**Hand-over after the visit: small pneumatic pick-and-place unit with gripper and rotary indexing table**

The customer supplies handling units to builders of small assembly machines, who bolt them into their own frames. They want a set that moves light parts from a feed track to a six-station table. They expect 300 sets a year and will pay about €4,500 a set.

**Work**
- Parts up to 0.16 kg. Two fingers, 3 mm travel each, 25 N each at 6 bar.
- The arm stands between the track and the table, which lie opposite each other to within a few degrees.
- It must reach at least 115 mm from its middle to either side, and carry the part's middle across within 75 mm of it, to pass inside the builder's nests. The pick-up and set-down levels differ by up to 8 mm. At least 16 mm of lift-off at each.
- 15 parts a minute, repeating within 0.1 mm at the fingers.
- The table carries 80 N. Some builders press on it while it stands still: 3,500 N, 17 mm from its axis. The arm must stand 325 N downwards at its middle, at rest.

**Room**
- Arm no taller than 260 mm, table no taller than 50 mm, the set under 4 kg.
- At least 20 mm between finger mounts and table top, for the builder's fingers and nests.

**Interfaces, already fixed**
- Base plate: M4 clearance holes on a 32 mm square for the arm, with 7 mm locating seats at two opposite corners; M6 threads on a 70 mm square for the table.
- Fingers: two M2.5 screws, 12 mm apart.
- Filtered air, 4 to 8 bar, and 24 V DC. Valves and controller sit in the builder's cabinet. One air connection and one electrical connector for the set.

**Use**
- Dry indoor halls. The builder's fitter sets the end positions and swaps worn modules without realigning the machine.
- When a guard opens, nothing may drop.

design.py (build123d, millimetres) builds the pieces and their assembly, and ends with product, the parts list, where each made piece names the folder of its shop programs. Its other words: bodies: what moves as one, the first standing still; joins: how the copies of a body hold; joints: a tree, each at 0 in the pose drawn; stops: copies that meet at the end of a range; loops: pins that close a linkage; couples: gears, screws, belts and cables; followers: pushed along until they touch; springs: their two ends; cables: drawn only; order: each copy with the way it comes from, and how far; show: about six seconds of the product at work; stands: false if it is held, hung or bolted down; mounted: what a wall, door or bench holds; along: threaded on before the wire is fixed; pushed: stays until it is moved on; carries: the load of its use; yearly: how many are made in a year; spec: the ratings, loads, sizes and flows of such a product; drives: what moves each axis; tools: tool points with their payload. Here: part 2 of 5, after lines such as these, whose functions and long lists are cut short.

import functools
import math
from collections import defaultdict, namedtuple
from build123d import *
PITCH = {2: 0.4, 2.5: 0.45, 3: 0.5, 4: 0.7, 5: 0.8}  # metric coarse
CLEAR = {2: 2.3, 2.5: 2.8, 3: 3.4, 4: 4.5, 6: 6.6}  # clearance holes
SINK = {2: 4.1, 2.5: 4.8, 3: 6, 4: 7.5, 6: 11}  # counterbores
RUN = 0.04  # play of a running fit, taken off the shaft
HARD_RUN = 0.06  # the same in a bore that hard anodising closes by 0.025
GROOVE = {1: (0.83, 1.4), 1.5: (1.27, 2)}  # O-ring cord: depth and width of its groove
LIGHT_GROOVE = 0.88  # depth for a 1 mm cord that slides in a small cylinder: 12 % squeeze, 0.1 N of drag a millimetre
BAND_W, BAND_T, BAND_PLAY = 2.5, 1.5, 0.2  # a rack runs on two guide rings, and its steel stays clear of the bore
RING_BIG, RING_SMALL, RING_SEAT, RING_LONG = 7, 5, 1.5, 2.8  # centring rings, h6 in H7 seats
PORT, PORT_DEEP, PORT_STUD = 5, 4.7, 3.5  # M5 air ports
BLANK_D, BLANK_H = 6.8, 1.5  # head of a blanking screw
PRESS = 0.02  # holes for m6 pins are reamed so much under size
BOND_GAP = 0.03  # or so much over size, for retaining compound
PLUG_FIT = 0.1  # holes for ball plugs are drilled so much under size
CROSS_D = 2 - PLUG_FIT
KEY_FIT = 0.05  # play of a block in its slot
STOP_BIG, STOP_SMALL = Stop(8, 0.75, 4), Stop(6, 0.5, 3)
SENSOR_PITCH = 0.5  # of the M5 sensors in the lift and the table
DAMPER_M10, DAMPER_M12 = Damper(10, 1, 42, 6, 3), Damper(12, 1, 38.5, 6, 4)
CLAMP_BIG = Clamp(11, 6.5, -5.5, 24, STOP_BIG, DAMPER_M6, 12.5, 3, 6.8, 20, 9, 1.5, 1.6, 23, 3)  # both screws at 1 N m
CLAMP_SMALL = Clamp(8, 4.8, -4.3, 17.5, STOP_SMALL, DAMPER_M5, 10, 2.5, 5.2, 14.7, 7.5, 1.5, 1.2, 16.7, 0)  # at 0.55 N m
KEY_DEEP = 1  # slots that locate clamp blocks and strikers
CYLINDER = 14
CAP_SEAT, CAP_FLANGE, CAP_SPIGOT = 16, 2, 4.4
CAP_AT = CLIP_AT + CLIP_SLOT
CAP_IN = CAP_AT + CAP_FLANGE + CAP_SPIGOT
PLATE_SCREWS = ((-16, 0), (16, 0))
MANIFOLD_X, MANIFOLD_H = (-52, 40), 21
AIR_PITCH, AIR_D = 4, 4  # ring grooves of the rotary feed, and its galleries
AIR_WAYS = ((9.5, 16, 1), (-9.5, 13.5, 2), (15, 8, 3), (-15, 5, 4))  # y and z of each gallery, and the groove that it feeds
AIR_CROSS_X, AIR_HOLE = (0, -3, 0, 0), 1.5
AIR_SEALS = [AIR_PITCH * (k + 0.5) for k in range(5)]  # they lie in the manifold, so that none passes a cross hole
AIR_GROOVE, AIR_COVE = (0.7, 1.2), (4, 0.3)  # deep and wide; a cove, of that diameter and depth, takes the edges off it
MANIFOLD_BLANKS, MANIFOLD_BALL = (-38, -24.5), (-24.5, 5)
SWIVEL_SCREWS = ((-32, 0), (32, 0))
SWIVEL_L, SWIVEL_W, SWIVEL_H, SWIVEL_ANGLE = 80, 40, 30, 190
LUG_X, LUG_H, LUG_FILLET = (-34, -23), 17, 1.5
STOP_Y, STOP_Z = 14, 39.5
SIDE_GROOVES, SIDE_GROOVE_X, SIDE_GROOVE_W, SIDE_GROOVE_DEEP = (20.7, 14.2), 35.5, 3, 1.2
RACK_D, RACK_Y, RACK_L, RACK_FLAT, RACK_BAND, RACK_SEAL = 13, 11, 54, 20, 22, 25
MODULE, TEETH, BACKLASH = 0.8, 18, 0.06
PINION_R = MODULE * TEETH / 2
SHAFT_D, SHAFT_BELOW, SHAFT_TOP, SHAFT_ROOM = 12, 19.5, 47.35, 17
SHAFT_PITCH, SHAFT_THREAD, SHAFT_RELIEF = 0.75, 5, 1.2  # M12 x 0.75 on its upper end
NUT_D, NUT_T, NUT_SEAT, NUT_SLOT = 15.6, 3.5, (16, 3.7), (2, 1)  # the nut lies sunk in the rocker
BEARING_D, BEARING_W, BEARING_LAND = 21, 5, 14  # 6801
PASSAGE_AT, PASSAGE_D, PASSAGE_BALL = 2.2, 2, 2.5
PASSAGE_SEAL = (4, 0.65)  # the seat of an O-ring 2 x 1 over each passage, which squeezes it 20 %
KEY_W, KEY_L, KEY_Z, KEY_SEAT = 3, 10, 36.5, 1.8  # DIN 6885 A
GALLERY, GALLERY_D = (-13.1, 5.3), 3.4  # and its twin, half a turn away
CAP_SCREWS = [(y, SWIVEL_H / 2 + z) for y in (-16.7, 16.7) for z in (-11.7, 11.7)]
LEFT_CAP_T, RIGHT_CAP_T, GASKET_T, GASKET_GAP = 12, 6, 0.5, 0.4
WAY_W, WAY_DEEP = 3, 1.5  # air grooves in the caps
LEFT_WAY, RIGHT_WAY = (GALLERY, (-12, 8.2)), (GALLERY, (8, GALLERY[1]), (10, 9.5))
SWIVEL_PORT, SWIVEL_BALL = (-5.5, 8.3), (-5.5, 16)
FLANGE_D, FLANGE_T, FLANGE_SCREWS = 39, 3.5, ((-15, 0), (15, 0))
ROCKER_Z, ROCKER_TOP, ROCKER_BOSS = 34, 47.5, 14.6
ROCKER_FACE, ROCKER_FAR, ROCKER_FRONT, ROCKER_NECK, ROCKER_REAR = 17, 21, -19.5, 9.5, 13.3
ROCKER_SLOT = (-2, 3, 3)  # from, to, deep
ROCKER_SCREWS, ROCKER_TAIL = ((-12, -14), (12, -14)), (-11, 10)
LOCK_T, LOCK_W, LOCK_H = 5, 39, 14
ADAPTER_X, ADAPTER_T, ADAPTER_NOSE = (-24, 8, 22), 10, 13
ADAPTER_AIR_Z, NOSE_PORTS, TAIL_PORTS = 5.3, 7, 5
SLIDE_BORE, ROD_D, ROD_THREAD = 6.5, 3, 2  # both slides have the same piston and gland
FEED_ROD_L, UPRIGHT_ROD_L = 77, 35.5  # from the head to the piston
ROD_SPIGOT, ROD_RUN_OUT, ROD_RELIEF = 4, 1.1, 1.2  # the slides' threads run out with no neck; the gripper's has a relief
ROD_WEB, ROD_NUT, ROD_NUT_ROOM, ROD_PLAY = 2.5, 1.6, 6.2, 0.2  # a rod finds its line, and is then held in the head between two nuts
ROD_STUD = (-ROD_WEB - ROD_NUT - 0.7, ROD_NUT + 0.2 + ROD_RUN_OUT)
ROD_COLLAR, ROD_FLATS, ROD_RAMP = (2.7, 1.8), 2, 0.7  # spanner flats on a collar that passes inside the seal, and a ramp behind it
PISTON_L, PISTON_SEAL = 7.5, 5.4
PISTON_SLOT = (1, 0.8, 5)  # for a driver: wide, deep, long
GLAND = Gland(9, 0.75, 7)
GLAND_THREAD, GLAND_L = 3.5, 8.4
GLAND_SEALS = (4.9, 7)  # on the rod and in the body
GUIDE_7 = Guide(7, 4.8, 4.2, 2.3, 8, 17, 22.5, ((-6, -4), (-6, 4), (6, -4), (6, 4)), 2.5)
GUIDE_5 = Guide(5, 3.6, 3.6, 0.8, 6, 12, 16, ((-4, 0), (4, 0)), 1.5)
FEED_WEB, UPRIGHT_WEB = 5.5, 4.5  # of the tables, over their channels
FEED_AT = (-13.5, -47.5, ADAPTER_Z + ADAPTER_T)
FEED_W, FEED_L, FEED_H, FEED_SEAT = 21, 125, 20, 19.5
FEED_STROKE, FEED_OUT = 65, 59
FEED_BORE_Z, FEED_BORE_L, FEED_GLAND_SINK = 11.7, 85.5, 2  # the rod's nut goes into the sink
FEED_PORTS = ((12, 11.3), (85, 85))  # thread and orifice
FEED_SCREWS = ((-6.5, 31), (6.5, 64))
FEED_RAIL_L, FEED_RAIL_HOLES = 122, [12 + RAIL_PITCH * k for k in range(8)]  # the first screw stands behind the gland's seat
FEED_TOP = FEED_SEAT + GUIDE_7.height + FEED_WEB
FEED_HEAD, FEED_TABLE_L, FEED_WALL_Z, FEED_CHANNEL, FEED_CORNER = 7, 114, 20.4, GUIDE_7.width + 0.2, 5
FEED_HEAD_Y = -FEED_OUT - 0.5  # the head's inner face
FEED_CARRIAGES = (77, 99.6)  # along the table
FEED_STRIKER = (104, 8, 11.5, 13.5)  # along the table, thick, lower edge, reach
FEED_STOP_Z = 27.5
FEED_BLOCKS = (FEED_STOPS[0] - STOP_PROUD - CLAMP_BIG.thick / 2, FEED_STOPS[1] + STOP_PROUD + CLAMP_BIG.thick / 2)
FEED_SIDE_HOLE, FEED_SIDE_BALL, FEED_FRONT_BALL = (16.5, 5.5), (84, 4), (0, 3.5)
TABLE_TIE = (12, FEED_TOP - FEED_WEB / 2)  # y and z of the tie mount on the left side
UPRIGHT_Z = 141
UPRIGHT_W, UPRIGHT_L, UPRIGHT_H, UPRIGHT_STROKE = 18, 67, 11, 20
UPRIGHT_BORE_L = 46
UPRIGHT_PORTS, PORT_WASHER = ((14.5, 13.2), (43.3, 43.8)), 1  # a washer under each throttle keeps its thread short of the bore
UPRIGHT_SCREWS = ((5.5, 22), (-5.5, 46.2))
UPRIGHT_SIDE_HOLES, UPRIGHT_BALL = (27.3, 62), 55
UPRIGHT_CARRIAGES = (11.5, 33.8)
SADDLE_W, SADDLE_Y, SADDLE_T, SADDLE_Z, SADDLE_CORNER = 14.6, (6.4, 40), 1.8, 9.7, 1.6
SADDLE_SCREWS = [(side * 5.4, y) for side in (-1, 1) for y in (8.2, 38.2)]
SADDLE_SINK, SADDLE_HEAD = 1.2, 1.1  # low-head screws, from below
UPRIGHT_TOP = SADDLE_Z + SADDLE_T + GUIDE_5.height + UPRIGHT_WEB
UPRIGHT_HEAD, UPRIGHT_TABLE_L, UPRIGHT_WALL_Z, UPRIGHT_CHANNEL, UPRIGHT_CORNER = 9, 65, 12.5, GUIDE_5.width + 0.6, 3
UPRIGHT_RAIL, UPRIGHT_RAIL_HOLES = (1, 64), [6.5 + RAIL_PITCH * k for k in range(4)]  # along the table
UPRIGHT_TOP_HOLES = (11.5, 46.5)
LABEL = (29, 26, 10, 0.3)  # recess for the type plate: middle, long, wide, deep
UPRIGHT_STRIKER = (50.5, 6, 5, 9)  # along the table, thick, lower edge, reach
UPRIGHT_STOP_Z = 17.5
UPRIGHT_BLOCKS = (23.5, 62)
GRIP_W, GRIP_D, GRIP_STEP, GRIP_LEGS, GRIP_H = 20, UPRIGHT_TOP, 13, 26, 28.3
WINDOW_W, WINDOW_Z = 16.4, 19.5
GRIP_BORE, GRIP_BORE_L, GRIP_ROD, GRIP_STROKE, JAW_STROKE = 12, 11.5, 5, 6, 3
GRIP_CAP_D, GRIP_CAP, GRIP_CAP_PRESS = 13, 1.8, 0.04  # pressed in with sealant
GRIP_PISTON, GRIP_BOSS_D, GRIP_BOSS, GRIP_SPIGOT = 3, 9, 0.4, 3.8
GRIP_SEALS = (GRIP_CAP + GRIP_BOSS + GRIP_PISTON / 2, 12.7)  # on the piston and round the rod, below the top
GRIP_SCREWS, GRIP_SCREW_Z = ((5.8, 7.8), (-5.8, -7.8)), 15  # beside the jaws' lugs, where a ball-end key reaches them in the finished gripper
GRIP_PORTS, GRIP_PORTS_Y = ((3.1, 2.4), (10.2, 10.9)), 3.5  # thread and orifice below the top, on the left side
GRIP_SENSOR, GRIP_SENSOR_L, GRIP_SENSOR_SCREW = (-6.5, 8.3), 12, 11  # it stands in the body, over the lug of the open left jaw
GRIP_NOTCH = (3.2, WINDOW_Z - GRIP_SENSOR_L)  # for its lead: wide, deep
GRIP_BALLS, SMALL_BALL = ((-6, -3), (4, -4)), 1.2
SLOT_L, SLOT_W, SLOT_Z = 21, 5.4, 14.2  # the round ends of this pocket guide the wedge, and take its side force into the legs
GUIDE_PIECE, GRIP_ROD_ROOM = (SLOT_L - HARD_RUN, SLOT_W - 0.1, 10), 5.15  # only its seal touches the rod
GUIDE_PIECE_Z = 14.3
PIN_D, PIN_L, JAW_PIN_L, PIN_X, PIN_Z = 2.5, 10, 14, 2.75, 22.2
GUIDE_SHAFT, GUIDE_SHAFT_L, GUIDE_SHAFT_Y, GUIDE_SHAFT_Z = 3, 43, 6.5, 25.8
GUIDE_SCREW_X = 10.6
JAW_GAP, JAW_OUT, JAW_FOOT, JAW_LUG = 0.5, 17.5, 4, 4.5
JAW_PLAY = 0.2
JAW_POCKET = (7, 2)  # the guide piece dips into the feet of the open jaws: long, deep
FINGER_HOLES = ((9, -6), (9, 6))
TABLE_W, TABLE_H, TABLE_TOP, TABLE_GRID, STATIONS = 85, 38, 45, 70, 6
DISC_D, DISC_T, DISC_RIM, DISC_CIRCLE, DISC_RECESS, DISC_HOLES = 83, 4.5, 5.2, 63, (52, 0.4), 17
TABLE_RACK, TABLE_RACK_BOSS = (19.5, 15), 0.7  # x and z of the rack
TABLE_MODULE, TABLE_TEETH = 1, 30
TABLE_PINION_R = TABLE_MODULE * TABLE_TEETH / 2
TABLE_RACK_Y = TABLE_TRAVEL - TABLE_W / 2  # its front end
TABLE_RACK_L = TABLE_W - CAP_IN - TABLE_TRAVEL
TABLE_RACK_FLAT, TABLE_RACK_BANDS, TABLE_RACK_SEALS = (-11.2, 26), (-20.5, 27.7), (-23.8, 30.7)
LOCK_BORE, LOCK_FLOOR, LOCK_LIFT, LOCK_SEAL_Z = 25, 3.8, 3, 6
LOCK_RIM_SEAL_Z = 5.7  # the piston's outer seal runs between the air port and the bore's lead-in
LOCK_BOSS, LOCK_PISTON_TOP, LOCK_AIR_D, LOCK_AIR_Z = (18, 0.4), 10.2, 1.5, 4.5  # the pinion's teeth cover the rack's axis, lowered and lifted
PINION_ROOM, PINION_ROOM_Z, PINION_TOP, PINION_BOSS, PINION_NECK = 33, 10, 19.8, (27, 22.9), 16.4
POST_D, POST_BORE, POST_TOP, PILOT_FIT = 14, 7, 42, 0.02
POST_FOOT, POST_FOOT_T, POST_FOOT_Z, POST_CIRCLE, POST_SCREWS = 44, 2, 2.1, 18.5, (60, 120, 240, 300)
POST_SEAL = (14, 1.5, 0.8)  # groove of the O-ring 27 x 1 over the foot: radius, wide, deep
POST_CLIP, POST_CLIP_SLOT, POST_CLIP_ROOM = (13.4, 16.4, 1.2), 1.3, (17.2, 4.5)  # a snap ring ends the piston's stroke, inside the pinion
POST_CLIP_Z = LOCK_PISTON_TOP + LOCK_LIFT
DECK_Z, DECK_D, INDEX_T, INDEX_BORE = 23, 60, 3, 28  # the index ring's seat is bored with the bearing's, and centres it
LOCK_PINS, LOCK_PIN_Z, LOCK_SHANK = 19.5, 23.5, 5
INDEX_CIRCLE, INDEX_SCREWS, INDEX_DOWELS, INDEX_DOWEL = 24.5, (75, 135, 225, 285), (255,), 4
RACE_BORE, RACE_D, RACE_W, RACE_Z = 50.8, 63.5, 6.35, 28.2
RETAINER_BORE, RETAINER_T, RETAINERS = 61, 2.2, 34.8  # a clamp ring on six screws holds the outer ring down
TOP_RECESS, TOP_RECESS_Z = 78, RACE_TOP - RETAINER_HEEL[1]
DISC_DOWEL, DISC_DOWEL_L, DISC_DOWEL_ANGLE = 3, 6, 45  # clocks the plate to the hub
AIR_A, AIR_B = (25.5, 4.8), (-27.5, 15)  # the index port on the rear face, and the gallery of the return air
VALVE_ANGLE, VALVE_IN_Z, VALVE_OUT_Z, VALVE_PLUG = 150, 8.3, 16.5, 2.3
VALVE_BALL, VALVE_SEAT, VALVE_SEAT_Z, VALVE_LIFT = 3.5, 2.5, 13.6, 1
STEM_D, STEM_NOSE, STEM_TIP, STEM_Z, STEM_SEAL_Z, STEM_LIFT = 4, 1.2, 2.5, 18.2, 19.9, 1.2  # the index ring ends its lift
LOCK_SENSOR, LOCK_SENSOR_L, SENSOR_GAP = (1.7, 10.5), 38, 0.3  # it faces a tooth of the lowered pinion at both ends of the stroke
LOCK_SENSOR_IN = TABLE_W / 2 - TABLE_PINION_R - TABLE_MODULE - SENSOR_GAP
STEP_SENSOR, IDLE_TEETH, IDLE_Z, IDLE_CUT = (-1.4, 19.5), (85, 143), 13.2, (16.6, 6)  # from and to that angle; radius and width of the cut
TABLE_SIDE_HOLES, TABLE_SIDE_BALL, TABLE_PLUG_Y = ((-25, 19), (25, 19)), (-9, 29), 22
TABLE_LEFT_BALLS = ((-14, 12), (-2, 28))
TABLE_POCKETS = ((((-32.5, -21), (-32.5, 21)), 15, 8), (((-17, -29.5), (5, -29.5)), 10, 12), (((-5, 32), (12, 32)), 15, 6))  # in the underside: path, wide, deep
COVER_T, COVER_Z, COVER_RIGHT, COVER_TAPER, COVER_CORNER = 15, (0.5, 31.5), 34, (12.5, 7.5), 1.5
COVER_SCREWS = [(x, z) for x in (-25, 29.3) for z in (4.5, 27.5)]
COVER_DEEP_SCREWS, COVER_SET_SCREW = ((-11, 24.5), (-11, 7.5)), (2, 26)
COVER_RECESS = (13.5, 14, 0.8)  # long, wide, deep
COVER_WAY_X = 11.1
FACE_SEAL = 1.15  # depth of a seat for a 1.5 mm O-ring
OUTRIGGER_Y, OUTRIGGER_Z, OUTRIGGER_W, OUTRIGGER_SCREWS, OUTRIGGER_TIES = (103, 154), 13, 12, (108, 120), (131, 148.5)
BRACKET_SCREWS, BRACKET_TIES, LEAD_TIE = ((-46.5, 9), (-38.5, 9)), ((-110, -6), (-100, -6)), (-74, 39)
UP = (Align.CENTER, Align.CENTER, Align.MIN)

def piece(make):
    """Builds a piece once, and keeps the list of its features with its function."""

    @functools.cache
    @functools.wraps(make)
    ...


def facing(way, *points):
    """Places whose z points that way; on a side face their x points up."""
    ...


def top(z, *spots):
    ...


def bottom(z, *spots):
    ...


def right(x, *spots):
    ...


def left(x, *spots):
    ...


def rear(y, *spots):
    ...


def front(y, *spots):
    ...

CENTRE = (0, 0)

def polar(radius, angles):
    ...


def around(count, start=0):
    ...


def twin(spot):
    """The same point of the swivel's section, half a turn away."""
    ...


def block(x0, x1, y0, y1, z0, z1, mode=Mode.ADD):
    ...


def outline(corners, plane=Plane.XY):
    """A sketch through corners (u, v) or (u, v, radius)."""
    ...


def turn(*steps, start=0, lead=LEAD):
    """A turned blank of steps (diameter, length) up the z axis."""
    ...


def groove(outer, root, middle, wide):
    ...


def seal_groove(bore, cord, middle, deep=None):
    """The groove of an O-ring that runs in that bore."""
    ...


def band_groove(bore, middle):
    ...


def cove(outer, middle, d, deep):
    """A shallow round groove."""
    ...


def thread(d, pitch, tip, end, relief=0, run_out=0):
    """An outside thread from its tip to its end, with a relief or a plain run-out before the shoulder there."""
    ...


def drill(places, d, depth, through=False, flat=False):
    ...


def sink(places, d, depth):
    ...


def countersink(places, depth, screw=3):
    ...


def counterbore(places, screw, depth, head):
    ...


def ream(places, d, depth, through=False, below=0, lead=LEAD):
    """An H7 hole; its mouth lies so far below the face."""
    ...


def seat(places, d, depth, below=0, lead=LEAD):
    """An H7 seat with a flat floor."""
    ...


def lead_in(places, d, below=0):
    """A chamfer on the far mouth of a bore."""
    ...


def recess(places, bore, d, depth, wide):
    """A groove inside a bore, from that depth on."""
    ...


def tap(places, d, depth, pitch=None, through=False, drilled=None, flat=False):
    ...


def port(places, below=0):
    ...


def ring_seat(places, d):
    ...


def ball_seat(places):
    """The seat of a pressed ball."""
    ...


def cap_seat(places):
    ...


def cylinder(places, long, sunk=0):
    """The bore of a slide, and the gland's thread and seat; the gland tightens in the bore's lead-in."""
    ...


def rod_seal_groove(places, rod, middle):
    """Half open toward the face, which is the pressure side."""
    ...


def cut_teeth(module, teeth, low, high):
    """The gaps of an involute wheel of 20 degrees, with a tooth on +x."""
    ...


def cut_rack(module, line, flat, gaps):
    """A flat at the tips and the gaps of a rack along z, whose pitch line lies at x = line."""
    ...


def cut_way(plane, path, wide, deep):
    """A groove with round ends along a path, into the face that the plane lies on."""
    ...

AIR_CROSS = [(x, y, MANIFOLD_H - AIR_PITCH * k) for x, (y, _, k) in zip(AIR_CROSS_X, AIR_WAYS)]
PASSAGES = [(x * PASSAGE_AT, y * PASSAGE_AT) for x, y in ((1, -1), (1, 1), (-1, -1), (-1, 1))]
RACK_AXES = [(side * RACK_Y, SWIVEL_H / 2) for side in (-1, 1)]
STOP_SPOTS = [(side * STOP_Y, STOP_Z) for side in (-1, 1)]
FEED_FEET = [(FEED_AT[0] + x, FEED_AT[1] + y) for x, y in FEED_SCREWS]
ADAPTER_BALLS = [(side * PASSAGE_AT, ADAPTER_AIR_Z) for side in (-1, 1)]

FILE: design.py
@piece
def make_manifold():
    (x0, x1), w = MANIFOLD_X, SWIVEL_W / 2
    with BuildPart() as manifold:
        block(x0, x1, -w, w, 0, MANIFOLD_H)
        sink(top(MANIFOLD_H, CENTRE), SHAFT_ROOM, 0.4)  # frees the bearing's inner ring
        ream(top(MANIFOLD_H, CENTRE), SHAFT_D, MANIFOLD_H, through=True, below=0.4)
        for middle in AIR_SEALS:
            recess(top(MANIFOLD_H, CENTRE), SHAFT_D, SHAFT_D - 0.1 + 2 * GROOVE[1][0], middle - GROOVE[1][1] / 2, GROOVE[1][1])
        counterbore(top(MANIFOLD_H, *PLATE_SCREWS), 4, MANIFOLD_H, 9)
        ring_seat(top(MANIFOLD_H, *SWIVEL_SCREWS), RING_BIG)
        counterbore(bottom(0, *SWIVEL_SCREWS), 4, MANIFOLD_H, 9)
        ring_seat(bottom(0, *PLATE_SCREWS), RING_BIG)
        tap(bottom(0, *BRACKET_SCREWS), 3, 6.8)
        for (y, z, _), (x, _, level) in zip(AIR_WAYS, AIR_CROSS):
            port(left(x0, (y, z)))
            drill(left(x0, (y, z)), AIR_D, x - x0 + 1.5)
            cross = (rear if y > 0 else front)(math.copysign(w, y), (x, level))
            drill(cross, CROSS_D, w - 9)
            drill(cross, AIR_HOLE, w - 4)
        blanks = front(-w, *[(x, AIR_WAYS[1][1]) for x in MANIFOLD_BLANKS])
        sink(blanks, BLANK_D + 0.4, BLANK_H)
        tap(blanks, PORT, BLANK_H + PORT_DEEP, drilled=w + AIR_WAYS[1][0] - 1)
        drill(front(-w, MANIFOLD_BALL), CROSS_D, w + AIR_WAYS[3][0])
    return manifold.part


@piece
def make_swivel_housing():
    x, w = SWIVEL_L / 2, SWIVEL_W / 2
    with BuildPart() as housing:
        block(-x, x, -w, w, 0, SWIVEL_H)
        block(*LUG_X, -w, w, SWIVEL_H, SWIVEL_H + LUG_H)
        fillet([e for e in housing.edges().filter_by(Axis.Y) if abs(e.center().Z - SWIVEL_H) < 0.01 and abs(e.center().X) < x - 1], LUG_FILLET)
        for side, face in ((-1, front), (1, rear)):
            for z in SIDE_GROOVES:
                cut_way(Plane.XZ.offset(-side * w), [(-SIDE_GROOVE_X, z), (SIDE_GROOVE_X, z)], SIDE_GROOVE_W, SIDE_GROOVE_DEEP)
            sink(face(side * w, *[(end * SIDE_GROOVE_X, z) for end in (-1, 1) for z in SIDE_GROOVES]), 4.2, SIDE_GROOVE_DEEP + 0.4)
        seat(top(SWIVEL_H, CENTRE), BEARING_D, BEARING_W)
        drill(top(SWIVEL_H, CENTRE), SHAFT_ROOM, SWIVEL_H, through=True)
        tap(top(SWIVEL_H, *FLANGE_SCREWS), 3, 5.5)
        seat(bottom(0, CENTRE), BEARING_D, BEARING_W)
        ring_seat(bottom(0, *SWIVEL_SCREWS), RING_BIG)
        tap(bottom(0, *SWIVEL_SCREWS), 4, 9.2)
        ream(left(-x, *RACK_AXES), RACK_D, SWIVEL_L, through=True)
        lead_in(right(x, *RACK_AXES), RACK_D)
        for face in (left, right):
            end = x if face is right else -x
            drill(face(end, GALLERY, twin(GALLERY)), GALLERY_D, x + 0.1)
            tap(face(end, *CAP_SCREWS), 2.5, 5.2)
        tap(left(LUG_X[0], *STOP_SPOTS), STOP_BIG[0], LUG_X[1] - LUG_X[0], STOP_BIG[1], through=True)
        tap(left(LUG_X[0], (0, STOP_Z)), 4, 6.5)
    return housing.part


@piece
def make_left_cap():
    w = SWIVEL_W / 2
    with BuildPart() as cap:
        block(-LEFT_CAP_T, 0, -w, w, 0, SWIVEL_H)
        for path in (LEFT_WAY, [twin(p) for p in LEFT_WAY]):
            cut_way(Plane.YZ, path, WAY_W, WAY_DEEP)
        feed = (GALLERY[0] - 0.6, GALLERY[1] + 1.2)
        drill(right(0, feed, twin(feed)), 2.5, 1.5 - SWIVEL_PORT[0])
        tap(left(-LEFT_CAP_T, *RACK_AXES), DAMPER_M10.d, LEFT_CAP_T, DAMPER_M10.pitch, through=True)
        drill(right(0, *CAP_SCREWS), CLEAR[2.5], LEFT_CAP_T, through=True)
        sink(left(-LEFT_CAP_T, *CAP_SCREWS), SINK[2.5], 2.7)
        tap(front(-w, SWIVEL_PORT), PORT, PORT_DEEP, drilled=6.2)
        tap(rear(w, (SWIVEL_PORT[0], SWIVEL_H - SWIVEL_PORT[1])), PORT, PORT_DEEP, drilled=6.2)
        ball_seat(front(-w, SWIVEL_BALL))
    return cap.part


@piece
def make_right_cap():
    with BuildPart() as cap:
        block(0, RIGHT_CAP_T, -SWIVEL_W / 2, SWIVEL_W / 2, 0, SWIVEL_H)
        for path in (RIGHT_WAY, [twin(p) for p in RIGHT_WAY]):  # each gallery crosses over to the other rack
            cut_way(Plane.YZ, path, WAY_W, WAY_DEEP)
        drill(left(0, *CAP_SCREWS), CLEAR[2.5], RIGHT_CAP_T, through=True)
        sink(right(RIGHT_CAP_T, *CAP_SCREWS), SINK[2.5], 2.7)
    return cap.part


@piece
def make_cap_gasket():
    with BuildPart() as gasket:
        with BuildSketch():
            with Locations((0, SWIVEL_H / 2)):
                Rectangle(SWIVEL_W - 0.6, SWIVEL_H - 0.6)
        extrude(amount=GASKET_T)
        drill(top(GASKET_T, *RACK_AXES), RACK_D, GASKET_T, through=True)
        drill(top(GASKET_T, GALLERY, twin(GALLERY)), WAY_W, GASKET_T, through=True)
        drill(top(GASKET_T, *CAP_SCREWS), CLEAR[2.5], GASKET_T, through=True)
    return gasket.part


RACK_GAPS = [(k + 0.5) * math.pi * MODULE for k in range(-8, 8)]


@piece
def make_swivel_rack_piston():
    with BuildPart() as rack:
        turn((RACK_D - BAND_PLAY, RACK_L), start=-RACK_L / 2)
        for side in (-1, 1):
            band_groove(RACK_D, side * RACK_BAND)
            seal_groove(RACK_D, 1.5, side * RACK_SEAL)
        cut_rack(MODULE, RACK_Y - PINION_R, (-RACK_FLAT, RACK_FLAT), RACK_GAPS)
    return rack.part


PINION_Z = (BEARING_W + 0.05, SWIVEL_H - BEARING_W)


@piece
def make_pinion_shaft():
    low, high = PINION_Z
    with BuildPart() as shaft:
        turn((SHAFT_D - 0.1, SHAFT_BELOW), (SHAFT_D, low), (BEARING_LAND, 1), (2 * (PINION_R + MODULE), high - low - 2), (BEARING_LAND, 1),
             (SHAFT_D, BEARING_W), (SHAFT_D - 0.02, SHAFT_TOP - SHAFT_THREAD - SWIVEL_H), (SHAFT_D - 0.04, SHAFT_THREAD), start=-SHAFT_BELOW)
        thread(SHAFT_D, SHAFT_PITCH, SHAFT_TOP, SHAFT_TOP - SHAFT_THREAD, relief=SHAFT_RELIEF)
        for k, (x, y) in enumerate(PASSAGES, 1):  # each passage takes its air from one ring groove
            groove(SHAFT_D, SHAFT_D - 2 * AIR_GROOVE[0], -AIR_PITCH * k, AIR_GROOVE[1])
            cove(SHAFT_D - 0.1, -AIR_PITCH * k, *AIR_COVE)
            way = Vector(x, y, 0).normalized()
            drill(facing(tuple(way), way * SHAFT_D / 2 + (0, 0, -AIR_PITCH * k)), 1, 2.6)
        for ends in (top(SHAFT_TOP, *PASSAGES), bottom(-SHAFT_BELOW, *PASSAGES)):  # balls close the lower ends
            drill(ends, PASSAGE_BALL - PLUG_FIT, (SHAFT_TOP + SHAFT_BELOW) / 2 + 0.15)
        cut_teeth(MODULE, TEETH, low, high)
        cut_way(Plane.XZ.offset(SHAFT_D / 2), [(0, KEY_Z - (KEY_L - KEY_W) / 2), (0, KEY_Z + (KEY_L - KEY_W) / 2)], KEY_W, KEY_SEAT)
    return shaft.part


@piece
def make_shaft_nut():
    """Clamps the rocker and the upper bearing's inner ring against the pinion."""
    wide, deep = NUT_SLOT
    with BuildPart() as nut:
        turn((NUT_D, NUT_T))
        tap(top(NUT_T, CENTRE), SHAFT_D, NUT_T, SHAFT_PITCH, through=True)
        block(-NUT_D, NUT_D, -wide / 2, wide / 2, NUT_T - deep, NUT_T, Mode.SUBTRACT)  # for a slotted socket
    return nut.part


@piece
def make_bearing_flange():
    with BuildPart() as flange:
        turn((FLANGE_D, FLANGE_T), lead=0.5)
        drill(top(FLANGE_T, CENTRE), SHAFT_ROOM, FLANGE_T, through=True)
        countersink(top(FLANGE_T, *FLANGE_SCREWS), FLANGE_T)
    return flange.part


def far_face(y):
    """The x of the rocker's second stop face, which lands square after the full swing."""
    over = math.radians(SWIVEL_ANGLE - 180)
    return (ROCKER_FAR + y * math.sin(over)) / math.cos(over)


ROCKER_OUTLINE = [(-ROCKER_FACE, ROCKER_FRONT, 0.8), (far_face(ROCKER_FRONT), ROCKER_FRONT, 0.8), (far_face(-ROCKER_NECK), -ROCKER_NECK, 0.8), (ROCKER_NECK, -ROCKER_NECK, 4.5),
                  (ROCKER_NECK, ROCKER_REAR, 7), (ROCKER_TAIL[0] - 3.1, ROCKER_REAR, 3.5), (-ROCKER_FACE, -ROCKER_NECK)]
KEYWAY_TO = SHAFT_D / 2 - KEY_SEAT + KEY_W + 0.2


@piece
def make_rocker():
    with BuildPart() as rocker:
        extrude(outline(ROCKER_OUTLINE, Plane.XY.offset(ROCKER_Z)), ROCKER_TOP - ROCKER_Z)
        with Locations((0, 0, SWIVEL_H)):
            Cylinder(ROCKER_BOSS / 2, ROCKER_Z - SWIVEL_H, align=UP)  # stands on the bearing's inner ring
        block(*ROCKER_SLOT[:2], ROCKER_FRONT, ROCKER_FRONT + ROCKER_SLOT[2], ROCKER_Z, ROCKER_TOP, Mode.SUBTRACT)
        sink(top(ROCKER_TOP, CENTRE), *NUT_SEAT)
        ream(top(ROCKER_TOP, CENTRE), SHAFT_D, ROCKER_TOP - SWIVEL_H, through=True, below=NUT_SEAT[1])
        block(-KEY_W / 2, KEY_W / 2, -KEYWAY_TO, 0, SWIVEL_H, ROCKER_TOP, Mode.SUBTRACT)
        ring_seat(top(ROCKER_TOP, *ROCKER_SCREWS), RING_SMALL)
        tap(top(ROCKER_TOP, *ROCKER_SCREWS, ROCKER_TAIL), 3, 6.5)
    return rocker.part


@piece
def make_locking_plate():
    with BuildPart() as plate:
        with BuildSketch():
            RectangleRounded(LOCK_H, LOCK_W, 2)
        extrude(amount=LOCK_T)
        tap(top(LOCK_T, (0, -STOP_Y), (0, STOP_Y)), STOP_BIG[0], LOCK_T, STOP_BIG[1], through=True)
        drill(top(LOCK_T, CENTRE), CLEAR[4], LOCK_T, through=True)
    return plate.part


@piece
def make_adapter_plate():
    (x0, x1, x2), w, z = ADAPTER_X, SWIVEL_W / 2, ADAPTER_AIR_Z
    with BuildPart() as adapter:
        extrude(outline([(x0, -w), (x1, -w), (x2, -ADAPTER_NOSE), (x2, ADAPTER_NOSE), (x1, w), (x0, w)]), ADAPTER_T)
        sink(top(ADAPTER_T, *ROCKER_SCREWS), SINK[3], 3.2)
        drill(top(ADAPTER_T, *ROCKER_SCREWS), CLEAR[3], ADAPTER_T, through=True)
        counterbore(top(ADAPTER_T, ROCKER_TAIL), 3, ADAPTER_T, 3.2)
        ring_seat(top(ADAPTER_T, *FEED_FEET), RING_SMALL)
        tap(top(ADAPTER_T, *FEED_FEET), 3, ADAPTER_T, through=True)
        ring_seat(bottom(0, *ROCKER_SCREWS), RING_SMALL)
        sink(bottom(0, *PASSAGES), *PASSAGE_SEAL)
        drill(bottom(0, *PASSAGES), PASSAGE_D, z + 0.5)
        drill(front(-w, *ADAPTER_BALLS), CROSS_D, w - PASSAGE_AT + 0.5)
        drill(rear(w, *ADAPTER_BALLS), CROSS_D, w - PASSAGE_AT + 0.5)
        for places, long in ((right(x2, (-NOSE_PORTS, z), (NOSE_PORTS, z)), x2), (left(x0, (-TAIL_PORTS, z), (TAIL_PORTS, z)), -x0)):
            port(places)
            drill(places, 2, long - PASSAGE_AT + 0.5)
    return adapter.part


# ================================================================ slides
@piece
def make_slide_piston():
    wide, deep, _ = PISTON_SLOT
    with BuildPart() as piston:
        turn((SLIDE_BORE - RUN, PISTON_L))
        seal_groove(SLIDE_BORE, 1, PISTON_SEAL, LIGHT_GROOVE)
        sink(bottom(0, CENTRE), ROD_THREAD + 0.05, ROD_RUN_OUT + 0.1)
        tap(bottom(0, CENTRE), ROD_THREAD, ROD_SPIGOT + 0.7)
        block(-SLIDE_BORE, SLIDE_BORE, -wide / 2, wide / 2, PISTON_L - deep, PISTON_L, Mode.SUBTRACT)
    return piston.part


def slide_rod(long):
    """z = 0 is the inner face of the table's head. The piston's shoulder, 2.9 mm2, is larger than the thread's 2.1; 0.15 N m at both ends."""
    (tip, shoulder), (collar, flats) = ROD_STUD, ROD_COLLAR
    with BuildPart() as rod:
        turn((ROD_THREAD, shoulder - tip), ROD_COLLAR, (collar, ROD_RAMP, ROD_D), (ROD_D, long - shoulder - flats - ROD_RAMP), (ROD_THREAD, ROD_SPIGOT), start=tip, lead=0.1)
        thread(ROD_THREAD, PITCH[ROD_THREAD], tip, shoulder, run_out=ROD_RUN_OUT)
        thread(ROD_THREAD, PITCH[ROD_THREAD], long + ROD_SPIGOT, long, run_out=ROD_RUN_OUT)
        for side in (-1, 1):
            block(side * ROD_FLATS / 2, side * ROD_D, -ROD_D, ROD_D, shoulder, shoulder + flats, Mode.SUBTRACT)
    return rod.part


@piece
def make_feed_rod():
    return slide_rod(FEED_ROD_L)


@piece
def make_upright_rod():
    return slide_rod(UPRIGHT_ROD_L)


GLAND_SLOT = (1, 0.8)  # for a forked driver


@piece
def make_gland():
    with BuildPart() as bush:
        turn((GLAND.d, GLAND_THREAD), (GLAND.nose - RUN, GLAND_L - GLAND_THREAD))
        thread(GLAND.d, GLAND.pitch, GLAND_THREAD, 0)
        seal_groove(GLAND.nose, 1, GLAND_SEALS[1])
        ream(bottom(0, CENTRE), ROD_D + 0.05, GLAND_L, through=True)
        rod_seal_groove(top(GLAND_L, CENTRE), ROD_D, GLAND_L - GLAND_SEALS[0])
        block(-GLAND.d, GLAND.d, -GLAND_SLOT[0] / 2, GLAND_SLOT[0] / 2, 0, GLAND_SLOT[1], Mode.SUBTRACT)
    return bush.part


def slide_ports(face, side, ports, z, washer=0):
    port(face(side, *[(y, z) for y, _ in ports]), below=-washer)
    drill(face(side, *[(y, z) for _, y in ports]), 1.5, abs(side) - SLIDE_BORE / 4)


def carriage_spots(guide, middles):
    return [(x, middle + y) for middle in middles for x, y in guide.holes]


FEED_MOUNTS = [(y, FEED_STOP_Z - CLAMP_BIG.mount_at) for y in FEED_BLOCKS]
OUTRIGGER_SPOTS = [(y, OUTRIGGER_Z) for y in OUTRIGGER_SCREWS]
FEED_STRIKER_SCREW = (FEED_STRIKER[0] + FEED_STRIKER[1] / 2 + 0.2, FEED_TOP - 3.6)
UPRIGHT_FEET = [(x, UPRIGHT_Z + y - FEED_AT[2]) for x, y in UPRIGHT_SCREWS]


@piece
def make_feed_body():
    w = FEED_W / 2
    with BuildPart() as body:
        block(-w, w, 0, FEED_L, 0, FEED_H)
        block(-(GUIDE_7.rail_w + KEY_FIT) / 2, (GUIDE_7.rail_w + KEY_FIT) / 2, 0, FEED_L, FEED_SEAT, FEED_H, Mode.SUBTRACT)  # seat of the size 7 rail
        for y in FEED_BLOCKS:
            block(w - KEY_DEEP, w, y - (CLAMP_BIG.thick + KEY_FIT) / 2, y + (CLAMP_BIG.thick + KEY_FIT) / 2, 0, FEED_H, Mode.SUBTRACT)
        tap(top(FEED_SEAT, *[(0, y) for y in FEED_RAIL_HOLES]), 2, 3.1, drilled=3.7, flat=True)
        counterbore(top(FEED_H, *FEED_SCREWS), 3, FEED_H, 3.7)
        ring_seat(bottom(0, *FEED_SCREWS), RING_SMALL)
        sink(front(0, (0, FEED_BORE_Z)), 10, FEED_GLAND_SINK)
        cylinder(front(0, (0, FEED_BORE_Z)), FEED_BORE_L, FEED_GLAND_SINK)
        ball_seat(front(0, FEED_FRONT_BALL))
        slide_ports(left, -w, FEED_PORTS, FEED_BORE_Z)
        tap(left(-w, *OUTRIGGER_SPOTS), 3, 6.8)
        tap(right(w - KEY_DEEP, *FEED_MOUNTS), 3, 5.3, drilled=6.1)
        ring_seat(right(w, FEED_SIDE_HOLE), RING_BIG)
        tap(right(w, FEED_SIDE_HOLE), 4, 5.5)
        ball_seat(right(w, FEED_SIDE_BALL))
    return body.part


def slide_table(wide, high, web, head, long, wall_z, channel, corner, striker):
    """An L of head and channel, with the slot for the striker; y = 0 is the head's inner face."""
    w, c = wide / 2, channel / 2
    block(-w, w, -head, 0, 0, high)
    block(-w, w, 0, long, wall_z, high)
    room = outline([(-c, 0, corner), (c, 0, corner), (c, long + 1), (-c, long + 1)], Plane.XY.offset(wall_z))
    extrude(room, high - web - wall_z, mode=Mode.SUBTRACT)
    side, (y, thick, _, _) = striker
    block(side * (w - KEY_DEEP), side * w, y - KEY_FIT / 2, y + thick + KEY_FIT / 2, wall_z, high, Mode.SUBTRACT)


@piece
def make_feed_table():
    with BuildPart() as table:
        slide_table(FEED_W, FEED_TOP, FEED_WEB, FEED_HEAD, FEED_TABLE_L, FEED_WALL_Z, FEED_CHANNEL, FEED_CORNER, (1, FEED_STRIKER))
        counterbore(top(FEED_TOP, *carriage_spots(GUIDE_7, FEED_CARRIAGES)), 2, FEED_WEB, 2.5)
        x, y = FEED_SCREWS[0]
        drill(top(FEED_TOP, (x, y - FEED_HEAD_Y - FEED_OUT)), SINK[3], FEED_TOP - FEED_WALL_Z, through=True)  # over the body's front screw when the table is in
        sink(front(-FEED_HEAD, (0, FEED_BORE_Z)), ROD_NUT_ROOM, FEED_HEAD - ROD_WEB)
        drill(front(-FEED_HEAD, (0, FEED_BORE_Z)), ROD_THREAD + ROD_PLAY, FEED_HEAD, through=True)
        ring_seat(front(-FEED_HEAD, *UPRIGHT_FEET), RING_SMALL)
        tap(front(-FEED_HEAD, UPRIGHT_FEET[0]), 2.5, FEED_HEAD, through=True)
        tap(front(-FEED_HEAD, UPRIGHT_FEET[1]), 2.5, FEED_HEAD)
        tap(right(FEED_W / 2 - KEY_DEEP, FEED_STRIKER_SCREW), 2.5, 5.8)
        tap(left(-FEED_W / 2, TABLE_TIE), 3, 6.8)
    return table.part


def striker_block(thick, low, high, reach, keyed):
    """It stands out along +x; its upper end lies in the table's slot, the rest passes the body."""
    extrude(outline([(-KEY_DEEP, keyed), (0.5, keyed), (0.5, low), (reach, low), (reach, high), (-KEY_DEEP, high)], Plane.XZ), thick / 2, both=True)


@piece
def make_feed_striker():
    _, thick, low, reach = FEED_STRIKER
    with BuildPart() as striker:
        striker_block(thick, low, FEED_TOP, reach, FEED_WALL_Z)
        counterbore(right(reach, (0.2, FEED_STRIKER_SCREW[1])), 2.5, reach + KEY_DEEP, 3.5)
    return striker.part


UPRIGHT_MOUNTS = [(y, UPRIGHT_STOP_Z - CLAMP_SMALL.mount_at) for y in UPRIGHT_BLOCKS]
UPRIGHT_STRIKER_SCREW = (UPRIGHT_STRIKER[0] + UPRIGHT_STRIKER[1] / 2, UPRIGHT_TOP - UPRIGHT_WEB / 2)
GRIP_FEET = [(x, GRIP_D / 2 - y) for x, y in GRIP_SCREWS]


def saddle_outline(play=0):
    w, (y0, y1) = SADDLE_W / 2 + play, SADDLE_Y
    return [(x, y, SADDLE_CORNER) for x, y in ((-w, y0 - play), (w, y0 - play), (w, y1 + play), (-w, y1 + play))]


SADDLE_NOTCH = [(SADDLE_W / 2 + 3, UPRIGHT_SCREWS[0][1]), UPRIGHT_SCREWS[0]]  # the body's screw goes in through it


@piece
def make_carriage_plate():
    with BuildPart() as plate:
        extrude(outline(saddle_outline()), SADDLE_T)
        cut_way(Plane.XY, SADDLE_NOTCH, SINK[2.5], SADDLE_T)
        countersink(bottom(0, *carriage_spots(GUIDE_5, UPRIGHT_CARRIAGES)), SADDLE_T, 2)
        tap(bottom(0, *SADDLE_SCREWS), 2, SADDLE_T, through=True)
    return plate.part


@piece
def make_upright_body():
    w, z = UPRIGHT_W / 2, UPRIGHT_H / 2
    with BuildPart() as body:
        block(-w, w, 0, UPRIGHT_L, 0, UPRIGHT_H)
        for y in UPRIGHT_BLOCKS:
            block(-w, KEY_DEEP - w, y - (CLAMP_SMALL.thick + KEY_FIT) / 2, y + (CLAMP_SMALL.thick + KEY_FIT) / 2, 0, UPRIGHT_H, Mode.SUBTRACT)
        counterbore(top(UPRIGHT_H, *UPRIGHT_SCREWS), 2.5, UPRIGHT_H, 2.7)
        ring_seat(bottom(0, *UPRIGHT_SCREWS), RING_SMALL)
        extrude(outline(saddle_outline(KEY_FIT / 2), Plane.XY.offset(SADDLE_Z)), SADDLE_T, mode=Mode.SUBTRACT)
        counterbore(bottom(0, *SADDLE_SCREWS), 2, SADDLE_Z, SADDLE_SINK)
        cylinder(front(0, (0, z)), UPRIGHT_BORE_L)
        slide_ports(right, w, UPRIGHT_PORTS, z, PORT_WASHER)
        mounts = right(w, *[(y, z) for y in UPRIGHT_SIDE_HOLES])
        ring_seat(mounts, RING_BIG)
        tap(mounts, 4, 3.8, drilled=4.9, flat=True)
        ball_seat(right(w, (UPRIGHT_BALL, z)))
        tap(left(KEY_DEEP - w, *UPRIGHT_MOUNTS), 2.5, 3.6, drilled=4.3, flat=True)
    return body.part

@piece
def make_upright_table():
    middle, long, wide, deep = LABEL
    with BuildPart() as table:
        slide_table(UPRIGHT_W, UPRIGHT_TOP, UPRIGHT_WEB, UPRIGHT_HEAD, UPRIGHT_TABLE_L, UPRIGHT_WALL_Z, UPRIGHT_CHANNEL, UPRIGHT_CORNER, (-1, UPRIGHT_STRIKER))
        with BuildSketch(Plane.XY.offset(UPRIGHT_TOP)):
            with Locations((0, middle)):
                RectangleRounded(wide, long, 4)
        extrude(amount=-deep, mode=Mode.SUBTRACT)
        mounts = top(UPRIGHT_TOP, *[(0, y) for y in UPRIGHT_TOP_HOLES])
        ring_seat(mounts, RING_BIG)
        tap(mounts, 4, UPRIGHT_WEB, through=True)
        tap(bottom(UPRIGHT_TOP - UPRIGHT_WEB, *[(0, y) for y in UPRIGHT_RAIL_HOLES]), 2, 2.8, drilled=3.4, flat=True)
        sink(front(-UPRIGHT_HEAD, (0, UPRIGHT_H / 2)), ROD_NUT_ROOM, UPRIGHT_HEAD - ROD_WEB)
        drill(front(-UPRIGHT_HEAD, (0, UPRIGHT_H / 2)), ROD_THREAD + ROD_PLAY, UPRIGHT_HEAD, through=True)
        ring_seat(front(-UPRIGHT_HEAD, *GRIP_FEET), RING_SMALL)
        tap(front(-UPRIGHT_HEAD, *GRIP_FEET), 2.5, 6)
        tap(left(KEY_DEEP - UPRIGHT_W / 2, UPRIGHT_STRIKER_SCREW), 2.5, 4.8)
    return table.part


@piece
def make_upright_striker():
    _, thick, low, reach = UPRIGHT_STRIKER
    with BuildPart() as striker:
        striker_block(thick, low, UPRIGHT_TOP, reach, UPRIGHT_WALL_Z)
        drill(right(reach, (0, UPRIGHT_STRIKER_SCREW[1])), CLEAR[2.5], reach + KEY_DEEP, through=True)
    return striker.part


# ================================================================ gripper
GUIDE_SHAFTS = [(side * GUIDE_SHAFT_Y, -GUIDE_SHAFT_Z) for side in (-1, 1)]
GUIDE_SLOTS = [[(side * PIN_X, -PIN_Z), (side * (PIN_X + JAW_STROKE), GRIP_STROKE - PIN_Z)] for side in (-1, 1)]
GUIDE_SLOT_W = PIN_D + 0.05
WEDGE_WAY = [(side * (SLOT_L - SLOT_W) / 2, 0) for side in (-1, 1)]


@piece
def make_gripper_body():
    w, d, legs = GRIP_W / 2, GRIP_D / 2, GRIP_LEGS / 2
    with BuildPart() as body:
        block(-w, w, -d, d, -GRIP_STEP, 0)
        block(-legs, legs, -d, d, -GRIP_H, -GRIP_STEP)
        block(-WINDOW_W / 2, WINDOW_W / 2, -d, d, -GRIP_H, -WINDOW_Z, Mode.SUBTRACT)
        cut_way(Plane.XY.offset(-GRIP_H), WEDGE_WAY, SLOT_W, GRIP_H - SLOT_Z)
        seat(top(0, CENTRE), GRIP_CAP_D, GRIP_CAP)
        seat(top(0, CENTRE), GRIP_BORE, GRIP_BORE_L, below=GRIP_CAP)
        rod_seal_groove(top(0, CENTRE), GRIP_ROD, GRIP_SEALS[1])
        drill(top(0, CENTRE), GRIP_ROD_ROOM, SLOT_Z, through=True)
        ring_seat(top(0, *GRIP_SCREWS), RING_SMALL)
        drill(top(0, *GRIP_SCREWS), CLEAR[2.5], GRIP_SCREW_Z, through=True)
        sink(bottom(-WINDOW_Z, *GRIP_SCREWS), SINK[2.5], WINDOW_Z - GRIP_SCREW_Z)
        ream(right(legs, *GUIDE_SHAFTS), GUIDE_SHAFT, GRIP_LEGS, through=True, lead=0.2)
        tap(left(-w, *[(GRIP_PORTS_Y, -z) for z, _ in GRIP_PORTS]), 3, 3.25, drilled=4, flat=True)
        drill(left(-w, *[(GRIP_PORTS_Y, -z) for _, z in GRIP_PORTS]), 1, w - GRIP_BORE / 2 + 1.8)
        drill(top(0, GRIP_SENSOR), 3.05, WINDOW_Z, through=True)
        cut_way(Plane.XY, [GRIP_SENSOR, (GRIP_SENSOR[0], d + 2)], *GRIP_NOTCH)
        tap(left(-w, (GRIP_SENSOR[1], -GRIP_SENSOR_SCREW)), 2, w + GRIP_SENSOR[0] - 1, through=True)
        for face, side in ((front, -1), (rear, 1)):
            tap(face(side * d, (-side * GUIDE_SCREW_X, -GUIDE_SHAFT_Z)), 2, d - GUIDE_SHAFT_Y - 0.9, through=True)
        sink(front(-d, GRIP_BALLS[0]), SMALL_BALL - PLUG_FIT, SMALL_BALL + 0.15)
        ball_seat(right(w, GRIP_BALLS[1]))
    return body.part


@piece
def make_gripper_cap():
    with BuildPart() as cap:
        turn((GRIP_CAP_D + GRIP_CAP_PRESS, GRIP_CAP), start=-GRIP_CAP, lead=0.15)
    return cap.part


@piece
def make_gripper_piston():
    under, tip = GRIP_BORE_L - GRIP_STROKE - GRIP_CAP - GRIP_BOSS - GRIP_PISTON, -GUIDE_PIECE_Z - GRIP_SPIGOT
    with BuildPart() as piston:
        turn((2.5, GRIP_SPIGOT), (GRIP_ROD - RUN, GUIDE_PIECE_Z - GRIP_BORE_L + GRIP_STROKE), (GRIP_BOSS_D, under), (GRIP_BORE - 2 * RUN, GRIP_PISTON), (GRIP_BOSS_D, GRIP_BOSS), start=tip)
        thread(2.5, PITCH[2.5], tip, -GUIDE_PIECE_Z, relief=ROD_RELIEF)
        seal_groove(GRIP_BORE, 1, -GRIP_SEALS[0], LIGHT_GROOVE)
        cut_way(Plane.XY.offset(-GRIP_CAP), [(-PISTON_SLOT[2] / 2, 0), (PISTON_SLOT[2] / 2, 0)], *PISTON_SLOT[:2])
    return piston.part


@piece
def make_guide_piece():
    wide, thick, high = GUIDE_PIECE
    with BuildPart() as guide:
        with BuildSketch(Plane.XY.offset(-GUIDE_PIECE_Z)):
            SlotOverall(wide, thick)
        extrude(amount=-high)
        for path in GUIDE_SLOTS:
            cut_way(Plane.XZ, path, GUIDE_SLOT_W, thick)
        tap(top(-GUIDE_PIECE_Z, CENTRE), 2.5, 4.3, drilled=5)
    return guide.part


@piece
def make_jaw():
    d, foot, inner = GRIP_D / 2, -GRIP_H - JAW_PLAY, GRIP_LEGS / 2 + JAW_PLAY
    with BuildPart() as jaw:
        block(JAW_GAP, JAW_OUT, -d, d, foot - JAW_FOOT, foot)
        block(inner, JAW_OUT, -d, d, foot, -GRIP_STEP - JAW_PLAY)
        block(JAW_GAP, JAW_GAP + JAW_LUG, -d, -SLOT_W / 2 - 0.1, foot, -WINDOW_Z - JAW_PLAY)  # the lug carries the drive pin
        cut_way(Plane.XY.offset(foot), [(-1, 0), (JAW_POCKET[0], 0)], SLOT_W + 0.1, JAW_POCKET[1])
        ream(right(JAW_OUT, GUIDE_SHAFTS[0]), GUIDE_SHAFT, JAW_OUT - JAW_GAP, through=True, lead=0.2)
        ream(right(JAW_OUT, GUIDE_SHAFTS[1]), GUIDE_SHAFT, JAW_OUT - inner, through=True, lead=0.2)
        ream(front(-d, (PIN_X, -PIN_Z)), PIN_D + BOND_GAP, d - SLOT_W / 2 - 0.1, through=True, lead=0.15)  # bonded, so that no press fit strains the thin walls
        tap(bottom(foot - JAW_FOOT, *FINGER_HOLES), 2.5, JAW_FOOT, through=True)  # for the customer's fingers
    return jaw.part


@piece
def make_guide_shaft():
    with BuildPart() as shaft:
        turn((GUIDE_SHAFT - HARD_RUN, GUIDE_SHAFT_L), start=-GUIDE_SHAFT_L / 2)
    return shaft.part


# ================================================================ indexing table
STATION_ANGLES = around(STATIONS, 30)
DRIVE_ANGLES, SPRING_ANGLES = around(3), around(6)
LOCK_SPOTS = polar(LOCK_PINS, STATION_ANGLES)
CONE_SPOTS = LOCK_SPOTS[::STATIONS // 2]
TAPPET_SPOTS = [spot for spot in LOCK_SPOTS if spot not in CONE_SPOTS]
VALVE, DISC_DOWEL_AT = *polar(LOCK_PINS, [VALVE_ANGLE]), *polar(DISC_CIRCLE / 2, [DISC_DOWEL_ANGLE])
DISC_SCREWS = polar(DISC_CIRCLE / 2, around(6, 30))
RETAINER_ANGLES = around(6)
LINK = (AIR_A[0] - 1, TABLE_W / 2 - CAP_IN - 0.5)  # from the unlocking air to the rear of the rack
VALVE_PORT, RETURN_D = (VALVE[0], VALVE_IN_Z), 4.5


@piece
def make_table_housing():
    w, g = TABLE_W / 2, TABLE_GRID / 2
    with BuildPart() as housing:
        Box(TABLE_W, TABLE_W, TABLE_H, align=UP)
        middle = top(TABLE_H, CENTRE)
        seat(middle, TOP_RECESS, TABLE_H - TOP_RECESS_Z, lead=0)
        seat(middle, RACE_D, TABLE_H - RACE_Z, below=TABLE_H - TOP_RECESS_Z)
        seat(middle, DECK_D, TABLE_H - DECK_Z, below=TABLE_H - RACE_Z, lead=0.2)
        seat(middle, PINION_ROOM, TABLE_H - PINION_ROOM_Z, below=TABLE_H - DECK_Z, lead=0)
        seat(middle, LOCK_BORE, TABLE_H - POST_FOOT_Z / 2, below=TABLE_H - PINION_ROOM_Z, lead=0.4)
        tap(top(TOP_RECESS_Z, *polar(RETAINERS, RETAINER_ANGLES)), 2.5, 6.5)
        counterbore(top(TABLE_H, *[(x, y) for x in (-g, g) for y in (-g, g)]), 6, TABLE_H, 6.5)
        tap(top(DECK_Z, *polar(INDEX_CIRCLE, INDEX_SCREWS)), 3, 6)
        ream(top(DECK_Z, *polar(INDEX_CIRCLE, INDEX_DOWELS)), INDEX_DOWEL - PRESS, 7.5)
        ream(top(DECK_Z, VALVE), STEM_D, DECK_Z - VALVE_OUT_Z + 1)
        sink(bottom(0, VALVE), BLANK_D + 0.4, VALVE_PLUG)
        tap(bottom(0, VALVE), PORT, VALVE_PLUG + PORT_DEEP, drilled=VALVE_SEAT_Z, flat=True)
        drill(bottom(0, VALVE), VALVE_SEAT, VALVE_OUT_Z - 1)
        port(rear(w, VALVE_PORT))
        drill(rear(w, VALVE_PORT), 3, w - VALVE[1])
        drill(left(-w, (VALVE[1], VALVE_OUT_Z)), 3 - PLUG_FIT, w + VALVE[0])
        seat(bottom(0, CENTRE), POST_FOOT + 0.4, POST_FOOT_Z, lead=0)
        lead_in(bottom(0, CENTRE), LOCK_BORE, below=POST_FOOT_Z)
        with BuildSketch(Plane.XY.offset(POST_FOOT_Z)):
            Circle(POST_SEAL[0] + POST_SEAL[1] / 2)
            Circle(POST_SEAL[0] - POST_SEAL[1] / 2, mode=Mode.SUBTRACT)
        extrude(amount=POST_SEAL[2], mode=Mode.SUBTRACT)
        tap(bottom(POST_FOOT_Z, *polar(POST_CIRCLE, POST_SCREWS)), 2.5, 6.7)
        seat(bottom(0, (-g, -g), (g, g)), 9, 2)
        for pocket in TABLE_POCKETS:
            cut_way(Plane.XY, *pocket)
        drill(bottom(0, LINK), CROSS_D, AIR_A[1])
        drill(bottom(0, LINK), 1, TABLE_RACK[1] - 4)  # narrow, and the rack pushes against its throttled exhaust: the lock is out before it starts
        cap_seat(rear(w, TABLE_RACK))
        ream(rear(w, TABLE_RACK), CYLINDER, TABLE_W, through=True, below=CAP_AT + CAP_FLANGE)
        recess(rear(w, TABLE_RACK), CYLINDER, CYLINDER + 0.8, w - LINK[1] - 0.7, 1.4)  # the seal passes the link uncut
        lead_in(front(-w, TABLE_RACK), CYLINDER, below=FACE_SEAL)
        tap(rear(w, AIR_A), PORT, PORT_DEEP, drilled=w + 1)
        drill(rear(w, LOCK_SENSOR, STEP_SENSOR), 5.2, LOCK_SENSOR_IN - 10)
        tap(rear(w, LOCK_SENSOR, STEP_SENSOR), 5, LOCK_SENSOR_IN + 1, SENSOR_PITCH, flat=True)
        sink(front(-w, TABLE_RACK), 23, FACE_SEAL)
        sink(front(-w, AIR_B), 8, FACE_SEAL)
        drill(front(-w, AIR_B), RETURN_D, w + TABLE_PLUG_Y - 2)
        tap(front(-w, *COVER_SCREWS, *COVER_DEEP_SCREWS), 3, 5.2)
        drill(right(w, (0, LOCK_AIR_Z)), 3 - PLUG_FIT, w - POST_FOOT / 2)
        drill(right(POST_FOOT / 2, (0, LOCK_AIR_Z)), LOCK_AIR_D, (POST_FOOT - LOCK_BORE) / 2 + 1)
        seat(right(w, *TABLE_SIDE_HOLES), 9, 2)
        tap(right(w, *TABLE_SIDE_HOLES), 5, 9)
        ball_seat(right(w, TABLE_SIDE_BALL))
        ball_seat(left(-w, *TABLE_LEFT_BALLS))
        tap(left(-w, (TABLE_PLUG_Y, AIR_B[1])), 10, 8, 1, drilled=w + AIR_B[0] - 1)
    return housing.part


COVER_OUTLINE = [(-TABLE_W / 2, COVER_Z[0] + COVER_TAPER[1]), (COVER_TAPER[0] - TABLE_W / 2, COVER_Z[0]), (COVER_RIGHT - COVER_CORNER, COVER_Z[0]), (COVER_RIGHT, COVER_Z[0] + COVER_CORNER)]
COVER_OUTLINE += [(x, sum(COVER_Z) - z) for x, z in reversed(COVER_OUTLINE)]


@piece
def make_table_cover():
    """y = 0 lies on the housing."""
    x0, middle = -TABLE_W / 2, sum(COVER_Z) / 2
    long, wide, deep = COVER_RECESS
    with BuildPart() as cover:
        extrude(outline(COVER_OUTLINE, Plane.XZ), COVER_T)
        pocket = [(x0 - 1, middle - wide / 2), (x0 + long, middle - wide / 2, 2), (x0 + long, middle + wide / 2, 2), (x0 - 1, middle + wide / 2)]
        extrude(outline(pocket, Plane.XZ.offset(COVER_T)), -deep, mode=Mode.SUBTRACT)
        counterbore(front(-COVER_T, *COVER_SCREWS), 3, COVER_T, 3.1)
        counterbore(front(-COVER_T, *COVER_DEEP_SCREWS), 3, COVER_T, 7.1)
        tap(front(-COVER_T, TABLE_RACK), DAMPER_M12.d, COVER_T, DAMPER_M12.pitch, through=True)
        tap(front(-COVER_T, COVER_SET_SCREW), 4, 5)
        way = left(x0, (-COVER_T / 2, AIR_B[1]))  # through the throttle to the front of the rack
        tap(way, 10, 9.5, 1, drilled=18, flat=True)
        drill(way, 5, COVER_WAY_X - x0 - 0.3)
        drill(rear(0, AIR_B), RETURN_D, COVER_T / 2 - 2)
        drill(rear(0, (COVER_WAY_X, AIR_B[1])), 2.5, COVER_T / 2)
    return cover.part


TABLE_RACK_GAPS = [k * math.pi * TABLE_MODULE - TABLE_RACK_Y for k in range(-3, 8)]


@piece
def make_table_rack_piston():
    with BuildPart() as rack:
        turn((CYLINDER - BAND_PLAY, TABLE_RACK_L - TABLE_RACK_BOSS), (10, TABLE_RACK_BOSS))
        for band, seal in zip(TABLE_RACK_BANDS, TABLE_RACK_SEALS):
            band_groove(CYLINDER, band - TABLE_RACK_Y)
            seal_groove(CYLINDER, 1.5, seal - TABLE_RACK_Y)
        cut_rack(TABLE_MODULE, TABLE_RACK[0] - TABLE_PINION_R, [y - TABLE_RACK_Y for y in TABLE_RACK_FLAT], TABLE_RACK_GAPS)
    return rack.part


POST_NOTCH, POST_NOTCH_W = [*polar(POST_FOOT / 2 + 4, [VALVE_ANGLE]), VALVE], BLANK_D + 0.6  # round the valve's plug


@piece
def make_centre_post():
    under = POST_FOOT_Z - POST_FOOT_T
    with BuildPart() as post:
        turn((POST_FOOT, POST_FOOT_T), (LOCK_BORE - PILOT_FIT, LOCK_FLOOR - POST_FOOT_Z), (POST_D - RUN, POST_TOP - LOCK_FLOOR), start=under, lead=0.2)
        groove(POST_D, POST_CLIP[0], POST_CLIP_Z + POST_CLIP[2] - POST_CLIP_SLOT / 2, POST_CLIP_SLOT)
        drill(top(POST_TOP, CENTRE), POST_BORE, POST_TOP - under, through=True)
        sink(top(POST_TOP, CENTRE), 8.5, 6)
        cut_way(Plane.XY, POST_NOTCH, POST_NOTCH_W, POST_FOOT_Z)
        countersink(bottom(under, *polar(POST_CIRCLE, POST_SCREWS)), POST_FOOT_T, 2.5)
    return post.part


@piece
def make_lock_piston():
    deep, wide = GROOVE[1.5]
    with BuildPart() as piston:
        turn(LOCK_BOSS, (LOCK_BORE - 2 * RUN, LOCK_PISTON_TOP - LOCK_FLOOR - LOCK_BOSS[1]), start=LOCK_FLOOR, lead=0.2)
        seal_groove(LOCK_BORE, 1, LOCK_RIM_SEAL_Z)
        ream(top(LOCK_PISTON_TOP, CENTRE), POST_D, LOCK_PISTON_TOP - LOCK_FLOOR, through=True)
        recess(top(LOCK_PISTON_TOP, CENTRE), POST_D, POST_D + 2 * deep, LOCK_PISTON_TOP - LOCK_SEAL_Z - wide / 2, wide)
    return piston.part
